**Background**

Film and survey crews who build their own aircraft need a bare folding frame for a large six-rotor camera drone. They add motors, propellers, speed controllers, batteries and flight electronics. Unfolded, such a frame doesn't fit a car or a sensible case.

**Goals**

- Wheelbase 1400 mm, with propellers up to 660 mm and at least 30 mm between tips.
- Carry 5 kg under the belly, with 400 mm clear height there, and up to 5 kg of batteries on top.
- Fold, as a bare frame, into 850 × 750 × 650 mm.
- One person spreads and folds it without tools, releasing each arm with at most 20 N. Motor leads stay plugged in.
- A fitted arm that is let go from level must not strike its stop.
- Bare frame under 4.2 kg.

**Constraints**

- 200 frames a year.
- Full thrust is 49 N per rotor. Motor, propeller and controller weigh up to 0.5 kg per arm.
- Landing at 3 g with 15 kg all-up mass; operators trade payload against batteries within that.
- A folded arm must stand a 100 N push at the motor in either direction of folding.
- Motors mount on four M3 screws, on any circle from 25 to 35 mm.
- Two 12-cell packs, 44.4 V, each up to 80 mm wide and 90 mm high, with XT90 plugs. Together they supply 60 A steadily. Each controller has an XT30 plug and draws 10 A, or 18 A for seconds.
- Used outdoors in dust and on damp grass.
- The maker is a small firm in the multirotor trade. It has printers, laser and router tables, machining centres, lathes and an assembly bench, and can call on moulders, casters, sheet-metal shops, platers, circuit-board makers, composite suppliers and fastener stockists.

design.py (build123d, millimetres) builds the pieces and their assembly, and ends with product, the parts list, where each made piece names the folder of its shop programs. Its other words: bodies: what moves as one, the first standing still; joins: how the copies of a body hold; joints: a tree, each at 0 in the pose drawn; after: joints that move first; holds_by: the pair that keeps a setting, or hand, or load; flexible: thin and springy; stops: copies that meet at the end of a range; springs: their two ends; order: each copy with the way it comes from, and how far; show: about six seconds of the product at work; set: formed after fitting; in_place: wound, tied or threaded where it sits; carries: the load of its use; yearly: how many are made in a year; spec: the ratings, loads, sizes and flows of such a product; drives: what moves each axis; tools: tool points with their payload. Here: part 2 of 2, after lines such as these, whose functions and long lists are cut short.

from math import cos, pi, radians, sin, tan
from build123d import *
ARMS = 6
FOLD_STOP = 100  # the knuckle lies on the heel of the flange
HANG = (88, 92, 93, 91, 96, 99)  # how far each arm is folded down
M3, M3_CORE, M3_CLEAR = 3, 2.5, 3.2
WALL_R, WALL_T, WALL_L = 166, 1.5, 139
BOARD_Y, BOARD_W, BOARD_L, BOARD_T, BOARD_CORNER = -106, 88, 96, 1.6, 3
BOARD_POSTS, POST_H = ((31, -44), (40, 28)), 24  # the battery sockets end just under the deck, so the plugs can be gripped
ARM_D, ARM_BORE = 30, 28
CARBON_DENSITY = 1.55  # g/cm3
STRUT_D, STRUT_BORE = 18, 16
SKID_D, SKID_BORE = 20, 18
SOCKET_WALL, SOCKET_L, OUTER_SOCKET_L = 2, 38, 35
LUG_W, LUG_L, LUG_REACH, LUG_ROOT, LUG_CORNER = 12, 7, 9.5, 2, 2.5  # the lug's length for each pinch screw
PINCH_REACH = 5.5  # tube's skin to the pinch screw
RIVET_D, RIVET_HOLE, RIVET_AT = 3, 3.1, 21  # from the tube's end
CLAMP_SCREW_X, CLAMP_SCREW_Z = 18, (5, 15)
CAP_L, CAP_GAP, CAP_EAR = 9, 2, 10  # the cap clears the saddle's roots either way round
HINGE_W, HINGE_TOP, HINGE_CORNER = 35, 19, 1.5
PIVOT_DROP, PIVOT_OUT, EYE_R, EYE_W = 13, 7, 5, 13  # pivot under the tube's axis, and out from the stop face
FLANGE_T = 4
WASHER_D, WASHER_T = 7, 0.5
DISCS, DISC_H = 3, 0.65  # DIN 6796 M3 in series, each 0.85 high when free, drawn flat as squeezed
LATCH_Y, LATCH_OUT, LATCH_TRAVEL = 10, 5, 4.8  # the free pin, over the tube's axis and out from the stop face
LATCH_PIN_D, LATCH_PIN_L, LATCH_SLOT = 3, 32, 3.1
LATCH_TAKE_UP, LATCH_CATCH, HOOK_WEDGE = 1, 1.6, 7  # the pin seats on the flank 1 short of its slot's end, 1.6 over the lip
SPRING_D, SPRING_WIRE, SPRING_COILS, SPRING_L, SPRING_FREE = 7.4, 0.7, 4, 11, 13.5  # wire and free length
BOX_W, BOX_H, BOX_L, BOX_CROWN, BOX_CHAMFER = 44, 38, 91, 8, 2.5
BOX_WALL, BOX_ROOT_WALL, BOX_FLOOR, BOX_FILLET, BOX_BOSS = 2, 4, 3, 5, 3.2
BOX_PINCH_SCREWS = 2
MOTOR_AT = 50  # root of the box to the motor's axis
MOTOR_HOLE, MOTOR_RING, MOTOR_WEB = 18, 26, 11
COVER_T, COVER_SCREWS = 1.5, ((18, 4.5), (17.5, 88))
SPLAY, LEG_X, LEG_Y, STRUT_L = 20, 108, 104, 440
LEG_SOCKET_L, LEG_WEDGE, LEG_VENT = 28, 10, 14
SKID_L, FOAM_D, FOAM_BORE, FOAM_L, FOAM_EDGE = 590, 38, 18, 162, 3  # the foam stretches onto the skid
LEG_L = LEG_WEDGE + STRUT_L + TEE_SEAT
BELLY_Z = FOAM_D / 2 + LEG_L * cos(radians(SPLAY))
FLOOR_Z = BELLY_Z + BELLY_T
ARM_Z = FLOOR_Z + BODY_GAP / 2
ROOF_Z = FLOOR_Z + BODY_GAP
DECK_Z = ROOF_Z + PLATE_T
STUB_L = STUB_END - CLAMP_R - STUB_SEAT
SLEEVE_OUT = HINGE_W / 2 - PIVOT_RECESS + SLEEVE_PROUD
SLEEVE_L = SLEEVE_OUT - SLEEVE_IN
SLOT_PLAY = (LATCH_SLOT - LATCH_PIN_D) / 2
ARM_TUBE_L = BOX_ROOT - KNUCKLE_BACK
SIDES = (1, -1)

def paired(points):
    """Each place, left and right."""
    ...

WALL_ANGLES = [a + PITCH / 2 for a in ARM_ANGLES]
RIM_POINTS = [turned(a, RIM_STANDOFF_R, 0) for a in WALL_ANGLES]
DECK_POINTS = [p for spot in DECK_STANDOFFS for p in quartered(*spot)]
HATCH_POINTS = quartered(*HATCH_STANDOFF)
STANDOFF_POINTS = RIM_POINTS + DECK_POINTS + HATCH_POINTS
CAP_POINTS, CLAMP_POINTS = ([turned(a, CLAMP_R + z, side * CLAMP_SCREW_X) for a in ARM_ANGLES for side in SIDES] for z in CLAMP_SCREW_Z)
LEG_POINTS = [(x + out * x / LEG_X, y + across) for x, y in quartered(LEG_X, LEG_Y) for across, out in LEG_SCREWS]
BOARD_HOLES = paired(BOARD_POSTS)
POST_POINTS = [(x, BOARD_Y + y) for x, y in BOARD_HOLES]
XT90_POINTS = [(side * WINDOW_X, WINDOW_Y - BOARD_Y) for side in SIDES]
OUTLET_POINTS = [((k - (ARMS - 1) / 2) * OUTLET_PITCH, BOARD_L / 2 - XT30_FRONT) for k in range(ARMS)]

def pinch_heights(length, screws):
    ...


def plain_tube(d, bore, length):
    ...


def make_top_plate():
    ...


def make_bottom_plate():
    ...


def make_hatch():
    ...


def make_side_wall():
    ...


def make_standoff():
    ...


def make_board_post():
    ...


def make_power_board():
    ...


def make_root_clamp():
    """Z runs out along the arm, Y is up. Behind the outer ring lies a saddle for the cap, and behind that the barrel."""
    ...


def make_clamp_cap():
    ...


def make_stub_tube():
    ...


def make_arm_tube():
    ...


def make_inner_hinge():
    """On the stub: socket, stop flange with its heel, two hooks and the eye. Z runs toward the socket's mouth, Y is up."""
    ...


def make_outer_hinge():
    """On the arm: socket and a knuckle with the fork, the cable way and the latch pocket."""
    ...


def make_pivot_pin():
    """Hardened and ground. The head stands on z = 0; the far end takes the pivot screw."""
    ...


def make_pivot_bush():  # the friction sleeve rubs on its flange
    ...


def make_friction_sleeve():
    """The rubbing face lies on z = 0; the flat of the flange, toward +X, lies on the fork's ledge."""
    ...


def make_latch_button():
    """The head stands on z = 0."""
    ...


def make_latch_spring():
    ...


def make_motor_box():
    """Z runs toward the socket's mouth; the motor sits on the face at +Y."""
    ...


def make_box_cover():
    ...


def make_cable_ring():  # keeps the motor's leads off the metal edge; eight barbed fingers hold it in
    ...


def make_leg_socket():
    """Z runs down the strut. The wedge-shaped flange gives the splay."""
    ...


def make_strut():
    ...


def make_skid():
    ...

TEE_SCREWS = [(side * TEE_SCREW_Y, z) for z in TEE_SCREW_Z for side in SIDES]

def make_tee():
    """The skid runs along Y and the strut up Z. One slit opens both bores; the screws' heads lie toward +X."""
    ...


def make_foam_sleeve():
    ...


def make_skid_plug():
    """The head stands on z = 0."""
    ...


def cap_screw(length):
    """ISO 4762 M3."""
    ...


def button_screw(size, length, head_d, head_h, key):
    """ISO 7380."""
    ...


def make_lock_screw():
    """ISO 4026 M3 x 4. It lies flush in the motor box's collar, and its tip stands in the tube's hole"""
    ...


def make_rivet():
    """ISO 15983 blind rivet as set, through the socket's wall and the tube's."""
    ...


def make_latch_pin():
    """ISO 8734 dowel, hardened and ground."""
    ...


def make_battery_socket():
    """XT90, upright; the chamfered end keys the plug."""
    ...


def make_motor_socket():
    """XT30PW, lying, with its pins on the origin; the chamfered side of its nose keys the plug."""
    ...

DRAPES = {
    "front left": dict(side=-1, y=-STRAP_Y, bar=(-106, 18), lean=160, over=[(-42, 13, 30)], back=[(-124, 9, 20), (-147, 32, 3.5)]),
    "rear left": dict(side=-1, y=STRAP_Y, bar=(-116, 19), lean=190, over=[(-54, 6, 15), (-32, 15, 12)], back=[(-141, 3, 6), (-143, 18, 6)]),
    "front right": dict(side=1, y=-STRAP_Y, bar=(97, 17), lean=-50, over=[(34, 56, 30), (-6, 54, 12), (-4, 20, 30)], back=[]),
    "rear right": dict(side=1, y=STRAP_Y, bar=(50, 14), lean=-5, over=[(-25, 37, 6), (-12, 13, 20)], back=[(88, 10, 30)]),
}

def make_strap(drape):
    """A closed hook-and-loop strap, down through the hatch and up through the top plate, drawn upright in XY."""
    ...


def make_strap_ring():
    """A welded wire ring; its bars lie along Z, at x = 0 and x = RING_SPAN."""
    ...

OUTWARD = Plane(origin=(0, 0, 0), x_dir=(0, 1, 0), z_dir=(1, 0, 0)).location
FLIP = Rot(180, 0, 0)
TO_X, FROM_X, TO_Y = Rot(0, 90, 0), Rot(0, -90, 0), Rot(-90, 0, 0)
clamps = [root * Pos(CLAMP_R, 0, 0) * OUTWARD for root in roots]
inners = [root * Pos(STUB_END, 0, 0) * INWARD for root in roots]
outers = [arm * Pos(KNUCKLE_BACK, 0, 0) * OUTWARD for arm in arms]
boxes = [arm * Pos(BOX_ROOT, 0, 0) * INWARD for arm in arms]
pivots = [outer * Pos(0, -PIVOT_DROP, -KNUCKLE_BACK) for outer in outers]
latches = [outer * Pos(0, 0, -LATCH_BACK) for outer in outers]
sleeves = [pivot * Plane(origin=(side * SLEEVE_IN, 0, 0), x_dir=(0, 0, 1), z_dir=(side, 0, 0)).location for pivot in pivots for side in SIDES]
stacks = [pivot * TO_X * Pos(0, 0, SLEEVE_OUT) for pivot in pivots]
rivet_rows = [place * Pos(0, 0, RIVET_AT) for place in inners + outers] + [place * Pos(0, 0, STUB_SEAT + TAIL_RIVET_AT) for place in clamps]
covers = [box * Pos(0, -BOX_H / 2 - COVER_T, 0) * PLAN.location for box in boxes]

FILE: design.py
legs = [Rot(0, 0, turn) * Pos(LEG_X, y, BELLY_Z) * Rot(0, -SPLAY, 0) for turn in (0, 180) for y in (-LEG_Y, LEG_Y)]
leg_sockets = [leg * Pos(0, 0, -LEG_WEDGE) * Plane(origin=(0, 0, 0), x_dir=(0, -1, 0), z_dir=(0, 0, -1)).location for leg in legs]
tees = [leg * Pos(0, 0, -LEG_L) for leg in legs]
skids = [tee * Pos(0, LEG_Y, 0) for tee in tees[::2]]
skid_ends = [skid * Rot(-90 * side, 0, 0) * Pos(0, 0, SKID_L / 2) for skid in skids for side in SIDES]
straps = {name: Pos(0, drape["y"], DECK_Z) * Rot(90, 0, 0) for name, drape in DRAPES.items()}
board = Pos(0, BOARD_Y, FLOOR_Z + POST_H)


def pinches(sockets, tube, length, screws=1):
    return [socket * Pos(-LUG_W / 2, -tube / 2 - PINCH_REACH, z) * FROM_X for socket in sockets for z in pinch_heights(length, screws)]


def both_sides(place, reach):
    return [place * turn * Pos(0, 0, reach) for turn in (TO_X, FROM_X)]


if __name__ == "__main__":
    wall, standoff, post, xt90, ring = make_side_wall(), make_standoff(), make_board_post(), make_battery_socket(), make_strap_ring()
    clamp, cap, stub, tube = make_root_clamp(), make_clamp_cap(), make_stub_tube(), make_arm_tube()
    inner, outer, pivot, bush = make_inner_hinge(), make_outer_hinge(), make_pivot_pin(), make_pivot_bush()
    sleeve, lock_screw, xt30 = make_friction_sleeve(), make_lock_screw(), make_motor_socket()
    button, spring, latch_pin, rivet = make_latch_button(), make_latch_spring(), make_latch_pin(), make_rivet()
    box, cover, cable_ring = make_motor_box(), make_box_cover(), make_cable_ring()
    leg_socket, strut, tee, skid, foam, plug = make_leg_socket(), make_strut(), make_tee(), make_skid(), make_foam_sleeve(), make_skid_plug()
    m3x8, m3x12, m3x16 = cap_screw(8), cap_screw(12), cap_screw(16)
    low_m3x8, washer, disc = button_screw(M3, 8, 5.7, 1.65, 2), plain_tube(WASHER_D, M3_CLEAR, WASHER_T), plain_tube(WASHER_D, M3_CLEAR, DISC_H)
    assembly = Compound(children=[
        Pos(0, 0, BELLY_Z) * make_bottom_plate(),  # Bottom plate-1
        Pos(0, 0, ROOF_Z) * make_top_plate(),  # Top plate-1
        Pos(0, 0, ROOF_Z) * make_hatch(),  # Hatch-1
        *[Rot(0, 0, a) * Pos(WALL_R - WALL_T / 2, 0, ARM_Z) * OUTWARD * wall for a in WALL_ANGLES],  # Side wall
        *[Pos(x, y, FLOOR_Z) * standoff for x, y in STANDOFF_POINTS],  # Standoff
        *[Pos(x, y, FLOOR_Z) * post for x, y in POST_POINTS],  # Board post
        board * make_power_board(),  # Power board-1
        *[board * Pos(x, y, BOARD_T) * xt90 for x, y in XT90_POINTS],  # Battery socket
        *[board * Pos(x, y, BOARD_T) * xt30 for x, y in OUTLET_POINTS],  # Motor socket
        *[board * Pos(x, y, BOARD_T) * m3x8 for x, y in BOARD_HOLES],  # Board screw
        *[Pos(x, y, BELLY_Z) * FLIP * m3x8 for x, y in STANDOFF_POINTS + POST_POINTS + CLAMP_POINTS + CAP_POINTS],  # Bottom screw
        *[Pos(x, y, DECK_Z) * m3x8 for x, y in RIM_POINTS + CLAMP_POINTS],  # Top screw
        *[Pos(x, y, DECK_Z) * low_m3x8 for x, y in DECK_POINTS + HATCH_POINTS],  # Deck screw
        straps["front left"] * make_strap(DRAPES["front left"]),  # Strap front left-1
        straps["rear left"] * make_strap(DRAPES["rear left"]),  # Strap rear left-1
        straps["front right"] * make_strap(DRAPES["front right"]),  # Strap front right-1
        straps["rear right"] * make_strap(DRAPES["rear right"]),  # Strap rear right-1
        *[straps[name] * Pos(*drape["bar"]) * Rot(0, 0, drape["lean"]) * ring for name, drape in DRAPES.items()],  # Strap ring
        *[place * clamp for place in clamps],  # Root clamp
        *[place * Pos(0, 0, CLAMP_SCREW_Z[0] - CAP_L / 2) * cap for place in clamps],  # Clamp cap
        *[place * Pos(side * CLAMP_SCREW_X, CAP_EAR, CLAMP_SCREW_Z[0]) * TO_Y * m3x16 for place in clamps for side in SIDES],  # Cap screw
        *[place * stub for place in inners],  # Stub tube
        *[place * inner for place in inners],  # Inner hinge
        *[end * bush for place in inners for end in both_sides(place * Pos(0, -PIVOT_DROP, -FLANGE_T - PIVOT_OUT), EYE_W / 2)],  # Pivot bush
        *[place * outer for place in outers],  # Outer hinge
        *[place * sleeve for place in sleeves],  # Friction sleeve
        *[place * FROM_X * Pos(0, 0, SLEEVE_OUT) * pivot for place in pivots],  # Pivot pin
        *[place * washer for place in stacks],  # Pivot washer
        *[place * Pos(0, 0, WASHER_T + k * DISC_H) * disc for place in stacks for k in range(DISCS)],  # Disc spring
        *[place * Pos(0, 0, WASHER_T + DISCS * DISC_H) * low_m3x8 for place in stacks],  # Pivot screw
        *[place * Pos(0, HINGE_TOP) * TO_Y * spring for place in latches],  # Latch spring
        *[place * Pos(0, HINGE_TOP + SPRING_L) * TO_Y * button for place in latches],  # Latch button
        *[place * Pos(-LATCH_PIN_L / 2, LATCH_Y) * TO_X * latch_pin for place in latches],  # Latch pin
        *[place * tube for place in outers],  # Arm tube
        *[end * rivet for place in rivet_rows for end in both_sides(place, ARM_D / 2 + SOCKET_WALL)],  # Rivet
        *[place * box for place in boxes],  # Motor box
        *[end * lock_screw for place in boxes for end in both_sides(place * Pos(0, 0, RIVET_AT), ARM_D / 2 + SOCKET_WALL)],  # Lock screw
        *[place * Pos(0, 0, -BOX_ROOT_WALL) * FLIP * cable_ring for place in boxes],  # Cable ring
        *[place * cover for place in covers],  # Box cover
        *[place * Pos(x, y) * FLIP * low_m3x8 for place in covers for x, y in paired(COVER_SCREWS)],  # Cover screw
        *[place * m3x12 for place in pinches(inners, ARM_D, SOCKET_L) + pinches(outers, ARM_D, OUTER_SOCKET_L)],  # Pinch screw
        *[place * m3x12 for place in pinches(boxes, ARM_D, SOCKET_L, BOX_PINCH_SCREWS)],  # Pinch screw
        *[place * leg_socket for place in leg_sockets],  # Leg socket
        *[Pos(x, y, FLOOR_Z) * m3x8 for x, y in LEG_POINTS],  # Leg screw
        *[place * m3x12 for place in pinches(leg_sockets, STRUT_D, LEG_SOCKET_L)],  # Pinch screw
        *[place * strut for place in leg_sockets],  # Strut
        *[place * tee for place in tees],  # Tee
        *[place * Pos(LUG_W / 2, y, z) * TO_X * m3x12 for place in tees for y, z in TEE_SCREWS],  # Tee screw
        *[place * Pos(0, 0, -SKID_L) * skid for place in skid_ends[::2]],  # Skid
        *[place * Pos(0, 0, -FOAM_L) * foam for place in skid_ends],  # Foam sleeve
        *[place * plug for place in skid_ends],  # Skid plug
    ])


# ================================================================ product
def copies(name, first, count):
    return [f"{name}-{first + k}" for k in range(count)]


def point(place, x=0, y=0, z=0):
    return [round(v, 4) for v in (place * Pos(x, y, z)).position]


def way(place, x=0, y=0, z=0):
    return [round(v, 6) for v in (place * Pos(x, y, z)).position - place.position]


def put(names, direction, travel):
    return {"put": names if isinstance(names, list) else [names], "from": direction, "travel": travel}


def made(folder, material, finish, **more):
    return {"folder": folder, "material": material, "finish": finish, **more}


def carbon_tube(d, bore, length):
    return {"bought": f"roll-wrapped 3K carbon tube {d} x {bore} x {length:g}", "material": "carbon fibre", "finish": WEAVE,
            "grams": round(CARBON_DENSITY * pi / 4 * (d**2 - bore**2) * length / 1000)}


SHEET, ALLOY, STAINLESS, PIN_STEEL = "phenolic laminate", "aluminium 6061-T6", "stainless steel 303", "stainless steel 420"
WEAVE, BLACK, RED, BRIGHT = "#303032 plastic", "#1b1b1d anodised aluminium", "#b01824 anodised aluminium", "stainless steel"
UP, DOWN = [0, 0, 1], [0, 0, -1]
NUMBERS = range(1, ARMS + 1)
FIXED_SCREWS = len(STANDOFF_POINTS + POST_POINTS)
SOCKETS = copies("Battery socket", 1, 2) + copies("Motor socket", 1, ARMS)


def rivets(row, n):
    """The two rivets of arm n at its inner hinge half (row 0), its outer half (1) or its root (2)."""
    return copies("Rivet", 2 * (row * ARMS + n) - 1, 2)


def box_pinch_screws(n):
    return copies("Pinch screw", 2 * ARMS + BOX_PINCH_SCREWS * (n - 1) + 1, BOX_PINCH_SCREWS)


def discs(n):
    return copies("Disc spring", DISCS * (n - 1) + 1, DISCS)


def from_both_sides(pair, place):
    return [put(name, way(place, x=side), 15) for name, side in zip(pair, SIDES)]


def arm_steps(n):
    """One arm, from the stub outward; then it is pushed home in its root clamp, riveted and clamped."""
    clamp, inner, outer, box, cover = clamps[n - 1], inners[n - 1], outers[n - 1], boxes[n - 1], covers[n - 1]
    return [
        {"group": f"knuckle {n}", "steps": [
            {"put": [f"Outer hinge-{n}"]},
            *[{"put": [name], "path": [way(outer, x=-side * (SLEEVE_L - 1)), way(outer, z=-20)]} for name, side in zip(copies("Friction sleeve", 2 * n - 1, 2), SIDES)],
            put(f"Latch spring-{n}", way(outer, y=1), 15),
            put(f"Latch button-{n}", way(outer, y=1), 30),
            put(f"Latch pin-{n}", way(outer, x=1), 40)]},
        {"group": f"box {n}", "steps": [
            {"put": [f"Motor box-{n}"]},
            {"put": [f"Cable ring-{n}"], "path": [way(box, z=-20), way(box, y=-40)]},
            put(f"Box cover-{n}", way(cover, z=-1), 15),
            put(copies("Cover screw", 4 * n - 3, 4), way(cover, z=-1), 15)]},
        {"group": f"arm {n}", "steps": [
            {"put": [f"Inner hinge-{n}"]},
            *from_both_sides(copies("Pivot bush", 2 * n - 1, 2), inner),
            put(f"@knuckle {n}", way(outer, y=1), 40),
            put(f"Pivot pin-{n}", way(outer, x=-1), 40),
            *[put(name, way(outer, x=1), 12) for name in (f"Pivot washer-{n}", *discs(n), f"Pivot screw-{n}")],  # the recess centres them
            put(f"Stub tube-{n}", way(inner, z=1), 45),
            *from_both_sides(rivets(0, n), inner),
            put(f"Pinch screw-{n}", way(inner, x=-1), 25),
            put(f"Arm tube-{n}", way(outer, z=1), 45),
            *from_both_sides(rivets(1, n), outer),
            put(f"Pinch screw-{ARMS + n}", way(outer, x=-1), 25),
            put(f"@box {n}", way(box, z=-1), 45),
            *from_both_sides(copies("Lock screw", 2 * n - 1, 2), box),
            put(box_pinch_screws(n), way(box, x=-1), 25)]},
        put(f"@arm {n}", way(clamp, z=1), 45),
        *from_both_sides(rivets(2, n), clamp),
        put(f"Clamp cap-{n}", UP, 30),
        put(copies("Cap screw", 2 * n - 1, 2), UP, 30),
    ]


def skid_steps(n):
    """Two struts, and the skid with its tees, sleeves and plugs."""
    pair, skid = (2 * n - 1, 2 * n), skids[n - 1]
    return [
        put([f"Strut-{k}" for k in pair], way(skid, z=-1), 35),
        put([f"Pinch screw-{(2 + BOX_PINCH_SCREWS) * ARMS + k}" for k in pair], way(skid, y=1), 25),
        {"group": f"skid {n}", "steps": [
            {"put": [f"Skid-{n}"]},
            put(f"Tee-{pair[0]}", way(skid, y=-1), 220),
            put(f"Tee-{pair[1]}", way(skid, y=1), 220),
            *[put(f"{name}-{k}", way(skid_ends[k - 1], z=1), travel) for k in pair for name, travel in (("Foam sleeve", FOAM_L + 10), ("Skid plug", 20))]]},
        put(f"@skid {n}", way(skid, z=-1), 35),
        put(copies("Tee screw", 8 * n - 7, 8), way(skid, x=1), 25),
    ]


def all_arms(latch, down=None):
    """Every button pressed so far, and every arm so many degrees under level, or hanging."""
    return {name: value for n, hang in zip(NUMBERS, HANG) for name, value in ((f"latch {n}", latch), (f"fold {n}", 0 if down is None else hang - down))}


RAMP_START, RAMP_END, RAMP_PRESS = 26, 7.5, 4.3  # degrees under level between which the pin rides the ramps, and how far they press it
LATCHED = LATCH_TAKE_UP + SLOT_PLAY / tan(radians(HOOK_WEDGE))


product = {
    "name": "Folding hexacopter frame, 1400 mm",
    "yearly": 200,
    "pieces": {
        "Bottom plate": made("bottom_plate", "FR4", WEAVE),  # the legs bend it in a landing
        "Top plate": made("top_plate", SHEET, WEAVE),
        "Hatch": made("hatch", SHEET, WEAVE),
        "Side wall": made("side_wall", SHEET, WEAVE),
        "Standoff": made("standoff", ALLOY, RED),
        "Board post": made("board_post", ALLOY, RED),
        "Power board": made("power_board", "FR4", "green plastic"),
        "Root clamp": made("root_clamp", "aluminium 7075-T6", BLACK),  # 6061 would yield under a push on the folded arm
        "Clamp cap": made("clamp_cap", ALLOY, BLACK),
        "Stub tube": carbon_tube(ARM_D, ARM_BORE, STUB_L),
        "Inner hinge": made("inner_hinge", ALLOY, BLACK),
        "Outer hinge": made("outer_hinge", ALLOY, BLACK),
        "Pivot pin": made("pivot_pin", PIN_STEEL, BRIGHT),
        "Pivot bush": made("pivot_bush", "phosphor bronze", "bronze"),
        "Friction sleeve": made("friction_sleeve", STAINLESS, BRIGHT),
        "Latch button": made("latch_button", STAINLESS, BRIGHT),
        "Latch spring": made("latch_spring", "stainless steel 304", BRIGHT),
        "Arm tube": carbon_tube(ARM_D, ARM_BORE, ARM_TUBE_L),
        "Motor box": made("motor_box", ALLOY, BLACK),
        "Cable ring": made("cable_ring", "acetal (POM)", "black plastic"),
        "Box cover": made("box_cover", SHEET, WEAVE),
        "Leg socket": made("leg_socket", ALLOY, BLACK),
        "Strut": carbon_tube(STRUT_D, STRUT_BORE, STRUT_L),
        "Tee": made("tee", ALLOY, BLACK),
        "Skid": carbon_tube(SKID_D, SKID_BORE, SKID_L),
        "Foam sleeve": made("foam_sleeve", "foam", "black rubber"),
        "Skid plug": made("skid_plug", ALLOY, "#606064 anodised aluminium"),
        # Every screw goes in with medium threadlocker; the cap screws take 0.6 N m, so as not to crush the tube.
        **{name: {"bought": "ISO4762 M3x8", "finish": BRIGHT} for name in ("Bottom screw", "Top screw", "Board screw", "Leg screw")},
        **{name: {"bought": "ISO7380 M3x8", "finish": BRIGHT} for name in ("Deck screw", "Cover screw")},
        **{name: {"bought": "ISO4762 M3x12", "finish": BRIGHT} for name in ("Pinch screw", "Tee screw")},
        "Cap screw": {"bought": "ISO4762 M3x16", "finish": BRIGHT},
        "Lock screw": {"bought": "ISO4026 M3x4", "finish": "blackened steel"},
        "Pivot screw": {"bought": "ISO7380 M3x8", "finish": BRIGHT},
        "Pivot washer": {"bought": "ISO7089 M3", "finish": BRIGHT},
        "Disc spring": {"bought": "conical spring washer DIN 6796 M3, 7 x 3.2 x 0.6, 0.85 high", "material": "stainless spring steel 301", "finish": BRIGHT, "grams": 0.15},
        "Latch pin": {"bought": "hardened dowel pin ISO 8734 3 x 32", "material": PIN_STEEL, "finish": BRIGHT, "grams": 1.8},
        "Rivet": {"bought": "blind rivet ISO 15983 3 x 8", "material": "stainless steel 304", "finish": BRIGHT, "grams": 0.6, "set": True},
        "Battery socket": {"bought": "XT90 connector, male, board mount, 500 V 40 A, 90 A peak", "material": "PA6", "finish": "black plastic", "grams": 7},
        "Motor socket": {"bought": "XT30PW connector, female, board mount, 500 V 15 A, 30 A peak", "material": "PA6", "finish": "#e0b020 plastic", "grams": 1.5},
        **{f"Strap {name}": {"bought": "hook-and-loop battery strap 20 x 450", "material": "fabric", "finish": "#202020 fabric", "grams": 8, "flexible": True} for name in DRAPES},
        "Strap ring": {"bought": "welded strap ring 24 x 8, wire 2", "material": "stainless steel 304", "finish": "blackened steel", "grams": 1.7},
    },
    "bodies": {
        "frame": ["Bottom plate-1"],
        **{f"arm {n}": [
            *[f"{name}-{n}" for name in ("Outer hinge", "Pivot pin", "Pivot washer", "Pivot screw", "Latch spring", "Arm tube", "Motor box", "Cable ring", "Box cover")],
            *copies("Friction sleeve", 2 * n - 1, 2), *discs(n), *rivets(1, n), f"Pinch screw-{ARMS + n}", *box_pinch_screws(n),
            *copies("Lock screw", 2 * n - 1, 2), *copies("Cover screw", 4 * n - 3, 4)] for n in NUMBERS},
        **{f"button {n}": [f"Latch button-{n}", f"Latch pin-{n}"] for n in NUMBERS},
    },
    "joins": [
        *[[f"{a}-{n}", f"{b}-{n}", how] for n in NUMBERS for a, b, how in (
            ("Stub tube", "Root clamp", "clamp"), ("Stub tube", "Inner hinge", "clamp"), ("Arm tube", "Outer hinge", "clamp"), ("Arm tube", "Motor box", "clamp"),
            ("Cable ring", "Motor box", "snap"), ("Latch pin", "Latch button", "press"))],
        *[[bush, f"Inner hinge-{n}", "press"] for n in NUMBERS for bush in copies("Pivot bush", 2 * n - 1, 2)],
        *[[rivet, f"{name}-{n}", "stake"] for n in NUMBERS for row, name in enumerate(("Stub tube", "Arm tube", "Stub tube")) for rivet in rivets(row, n)],
        *[join for k in range(1, 5) for skid in [f"Skid-{(k + 1) // 2}"] for join in (
            [f"Strut-{k}", f"Leg socket-{k}", "clamp"], [f"Strut-{k}", f"Tee-{k}", "clamp"], [skid, f"Tee-{k}", "clamp"],
            [f"Foam sleeve-{k}", skid, "press"], [f"Skid plug-{k}", skid, "glue"])],
        *[[socket, "Power board-1", "solder"] for socket in SOCKETS],
        *[[f"Strap {name}-1", "Top plate-1", "tie"] for name in DRAPES],  # each is a loop through hatch and top plate, closed by hook and loop
    ],
    "joints": [
        # The button need only be pressed to leave the spread position; going up, the ramps press it
        *[{"name": f"fold {n}", "type": "hinge", "on": "frame", "moves": f"arm {n}", "at": point(pivots[n - 1]), "axis": way(pivots[n - 1], x=-1),
           "range": [HANG[n - 1] - FOLD_STOP, HANG[n - 1]], "after": {f"latch {n}": LATCH_TRAVEL}, "holds_by": [f"Friction sleeve-{2 * n - 1}", f"Pivot bush-{2 * n}"]} for n in NUMBERS],
        *[{"name": f"latch {n}", "type": "slide", "on": f"arm {n}", "moves": f"button {n}", "at": point(latches[n - 1], y=HINGE_TOP),
           "axis": way(outers[n - 1], y=-1), "range": [0, LATCH_TRAVEL]} for n in NUMBERS],
    ],
    "stops": [
        *[{"joint": f"fold {n}", "at": at, "between": [f"Outer hinge-{n}", f"Inner hinge-{n}"]} for n in NUMBERS for at in (HANG[n - 1] - FOLD_STOP, HANG[n - 1])],
        *[{"joint": f"latch {n}", "at": at, "between": [f"Latch pin-{n}", f"Outer hinge-{n}"]} for n in NUMBERS for at in (0, LATCH_TRAVEL)],
    ],
    "springs": [{"copy": f"Latch spring-{n}", "from": [f"arm {n}", point(latches[n - 1], y=HINGE_TOP)],
                 "to": [f"button {n}", point(latches[n - 1], y=HINGE_TOP + SPRING_L)]} for n in NUMBERS],
    # Supply: two 12-cell packs on the deck, 44.4 V, plug through the windows into the XT90 sockets. The power board
    # shares 60 A among six keyed XT30 sockets under the hatch, 10 A each, and 18 A each for the seconds of full thrust. As
    # on any multirotor, the bus has no fuse. The frame is sold without packs, motors, controllers or leads; their way is
    # open, plug and all, from each box through cable ring, arm tube, hinge and stub to the board, with the deck left on.
    "order": [
        {"put": ["Bottom plate-1"]},
        put(copies("Leg socket", 1, 4), DOWN, 20),
        put(copies("Leg screw", 1, len(LEG_POINTS)), UP, 15),
        put(copies("Standoff", 1, len(STANDOFF_POINTS)) + copies("Board post", 1, 4), UP, 20),
        put(copies("Bottom screw", 1, FIXED_SCREWS), DOWN, 15),
        {"group": "board", "steps": [{"put": ["Power board-1"]}, put(SOCKETS, UP, 15)]},
        put("@board", UP, 40),
        put(copies("Board screw", 1, 4), UP, 15),
        put(copies("Root clamp", 1, ARMS), UP, 20),
        put(copies("Bottom screw", FIXED_SCREWS + 1, 4 * ARMS), DOWN, 15),
        *[step for n in NUMBERS for step in arm_steps(n)],
        put(copies("Side wall", 1, ARMS), UP, 50),
        put("Top plate-1", UP, 20),
        put(copies("Top screw", 1, 3 * ARMS) + copies("Deck screw", 1, len(DECK_POINTS)), UP, 15),
        put("Hatch-1", UP, 20),
        {"put": [f"Strap {name}-1" for name in DRAPES], "in_place": "threaded"},  # while the hatch can still be lifted
        {"put": copies("Strap ring", 1, 4), "in_place": "threaded"},  # each comes sewn to its strap, whose tail is threaded through it
        put(copies("Deck screw", len(DECK_POINTS) + 1, 4), UP, 15),
        *[step for n in (1, 2) for step in skid_steps(n)],
    ],
    "show": [
        {"move": all_arms(0, RAMP_START), "seconds": 1.4},
        {"move": all_arms(RAMP_PRESS, RAMP_END), "seconds": 0.6},
        {"move": all_arms(RAMP_PRESS, 0), "seconds": 0.3},
        {"move": all_arms(LATCHED, 0), "seconds": 0.2},
        {"move": all_arms(LATCHED, 0), "seconds": 1.2},
        {"move": all_arms(LATCH_TRAVEL, 0), "seconds": 0.5},
        {"move": all_arms(LATCH_TRAVEL), "seconds": 1.8},
        {"move": all_arms(0), "seconds": 0.3},
    ],
    "drives": [],  # the arms are folded by hand, and the frame is sold without motors
    "tools": [{"on": "Bottom plate-1", "at": [0, 0, BELLY_Z], "payload_kg": 5}],
    "carries": [{"on": ["Top plate-1"], "newtons": 50}, {"on": ["Bottom plate-1"], "newtons": 50}],  # the batteries and the payload
    "spec": {"grams": 3970, "volts": 44.4, "loads": [
        {"on": "Motor box-1", "newtons": 49, "way": way(boxes[0], y=1), "at": point(boxes[0], 0, BOX_H / 2, (MOTOR_HOLE + MOTOR_RING) / 4 - MOTOR_AT)},
        # A 3 g landing at 15 kg, all of it led through the belly into the legs
        {"on": "Bottom plate-1", "newtons": 441, "way": DOWN}]},
}
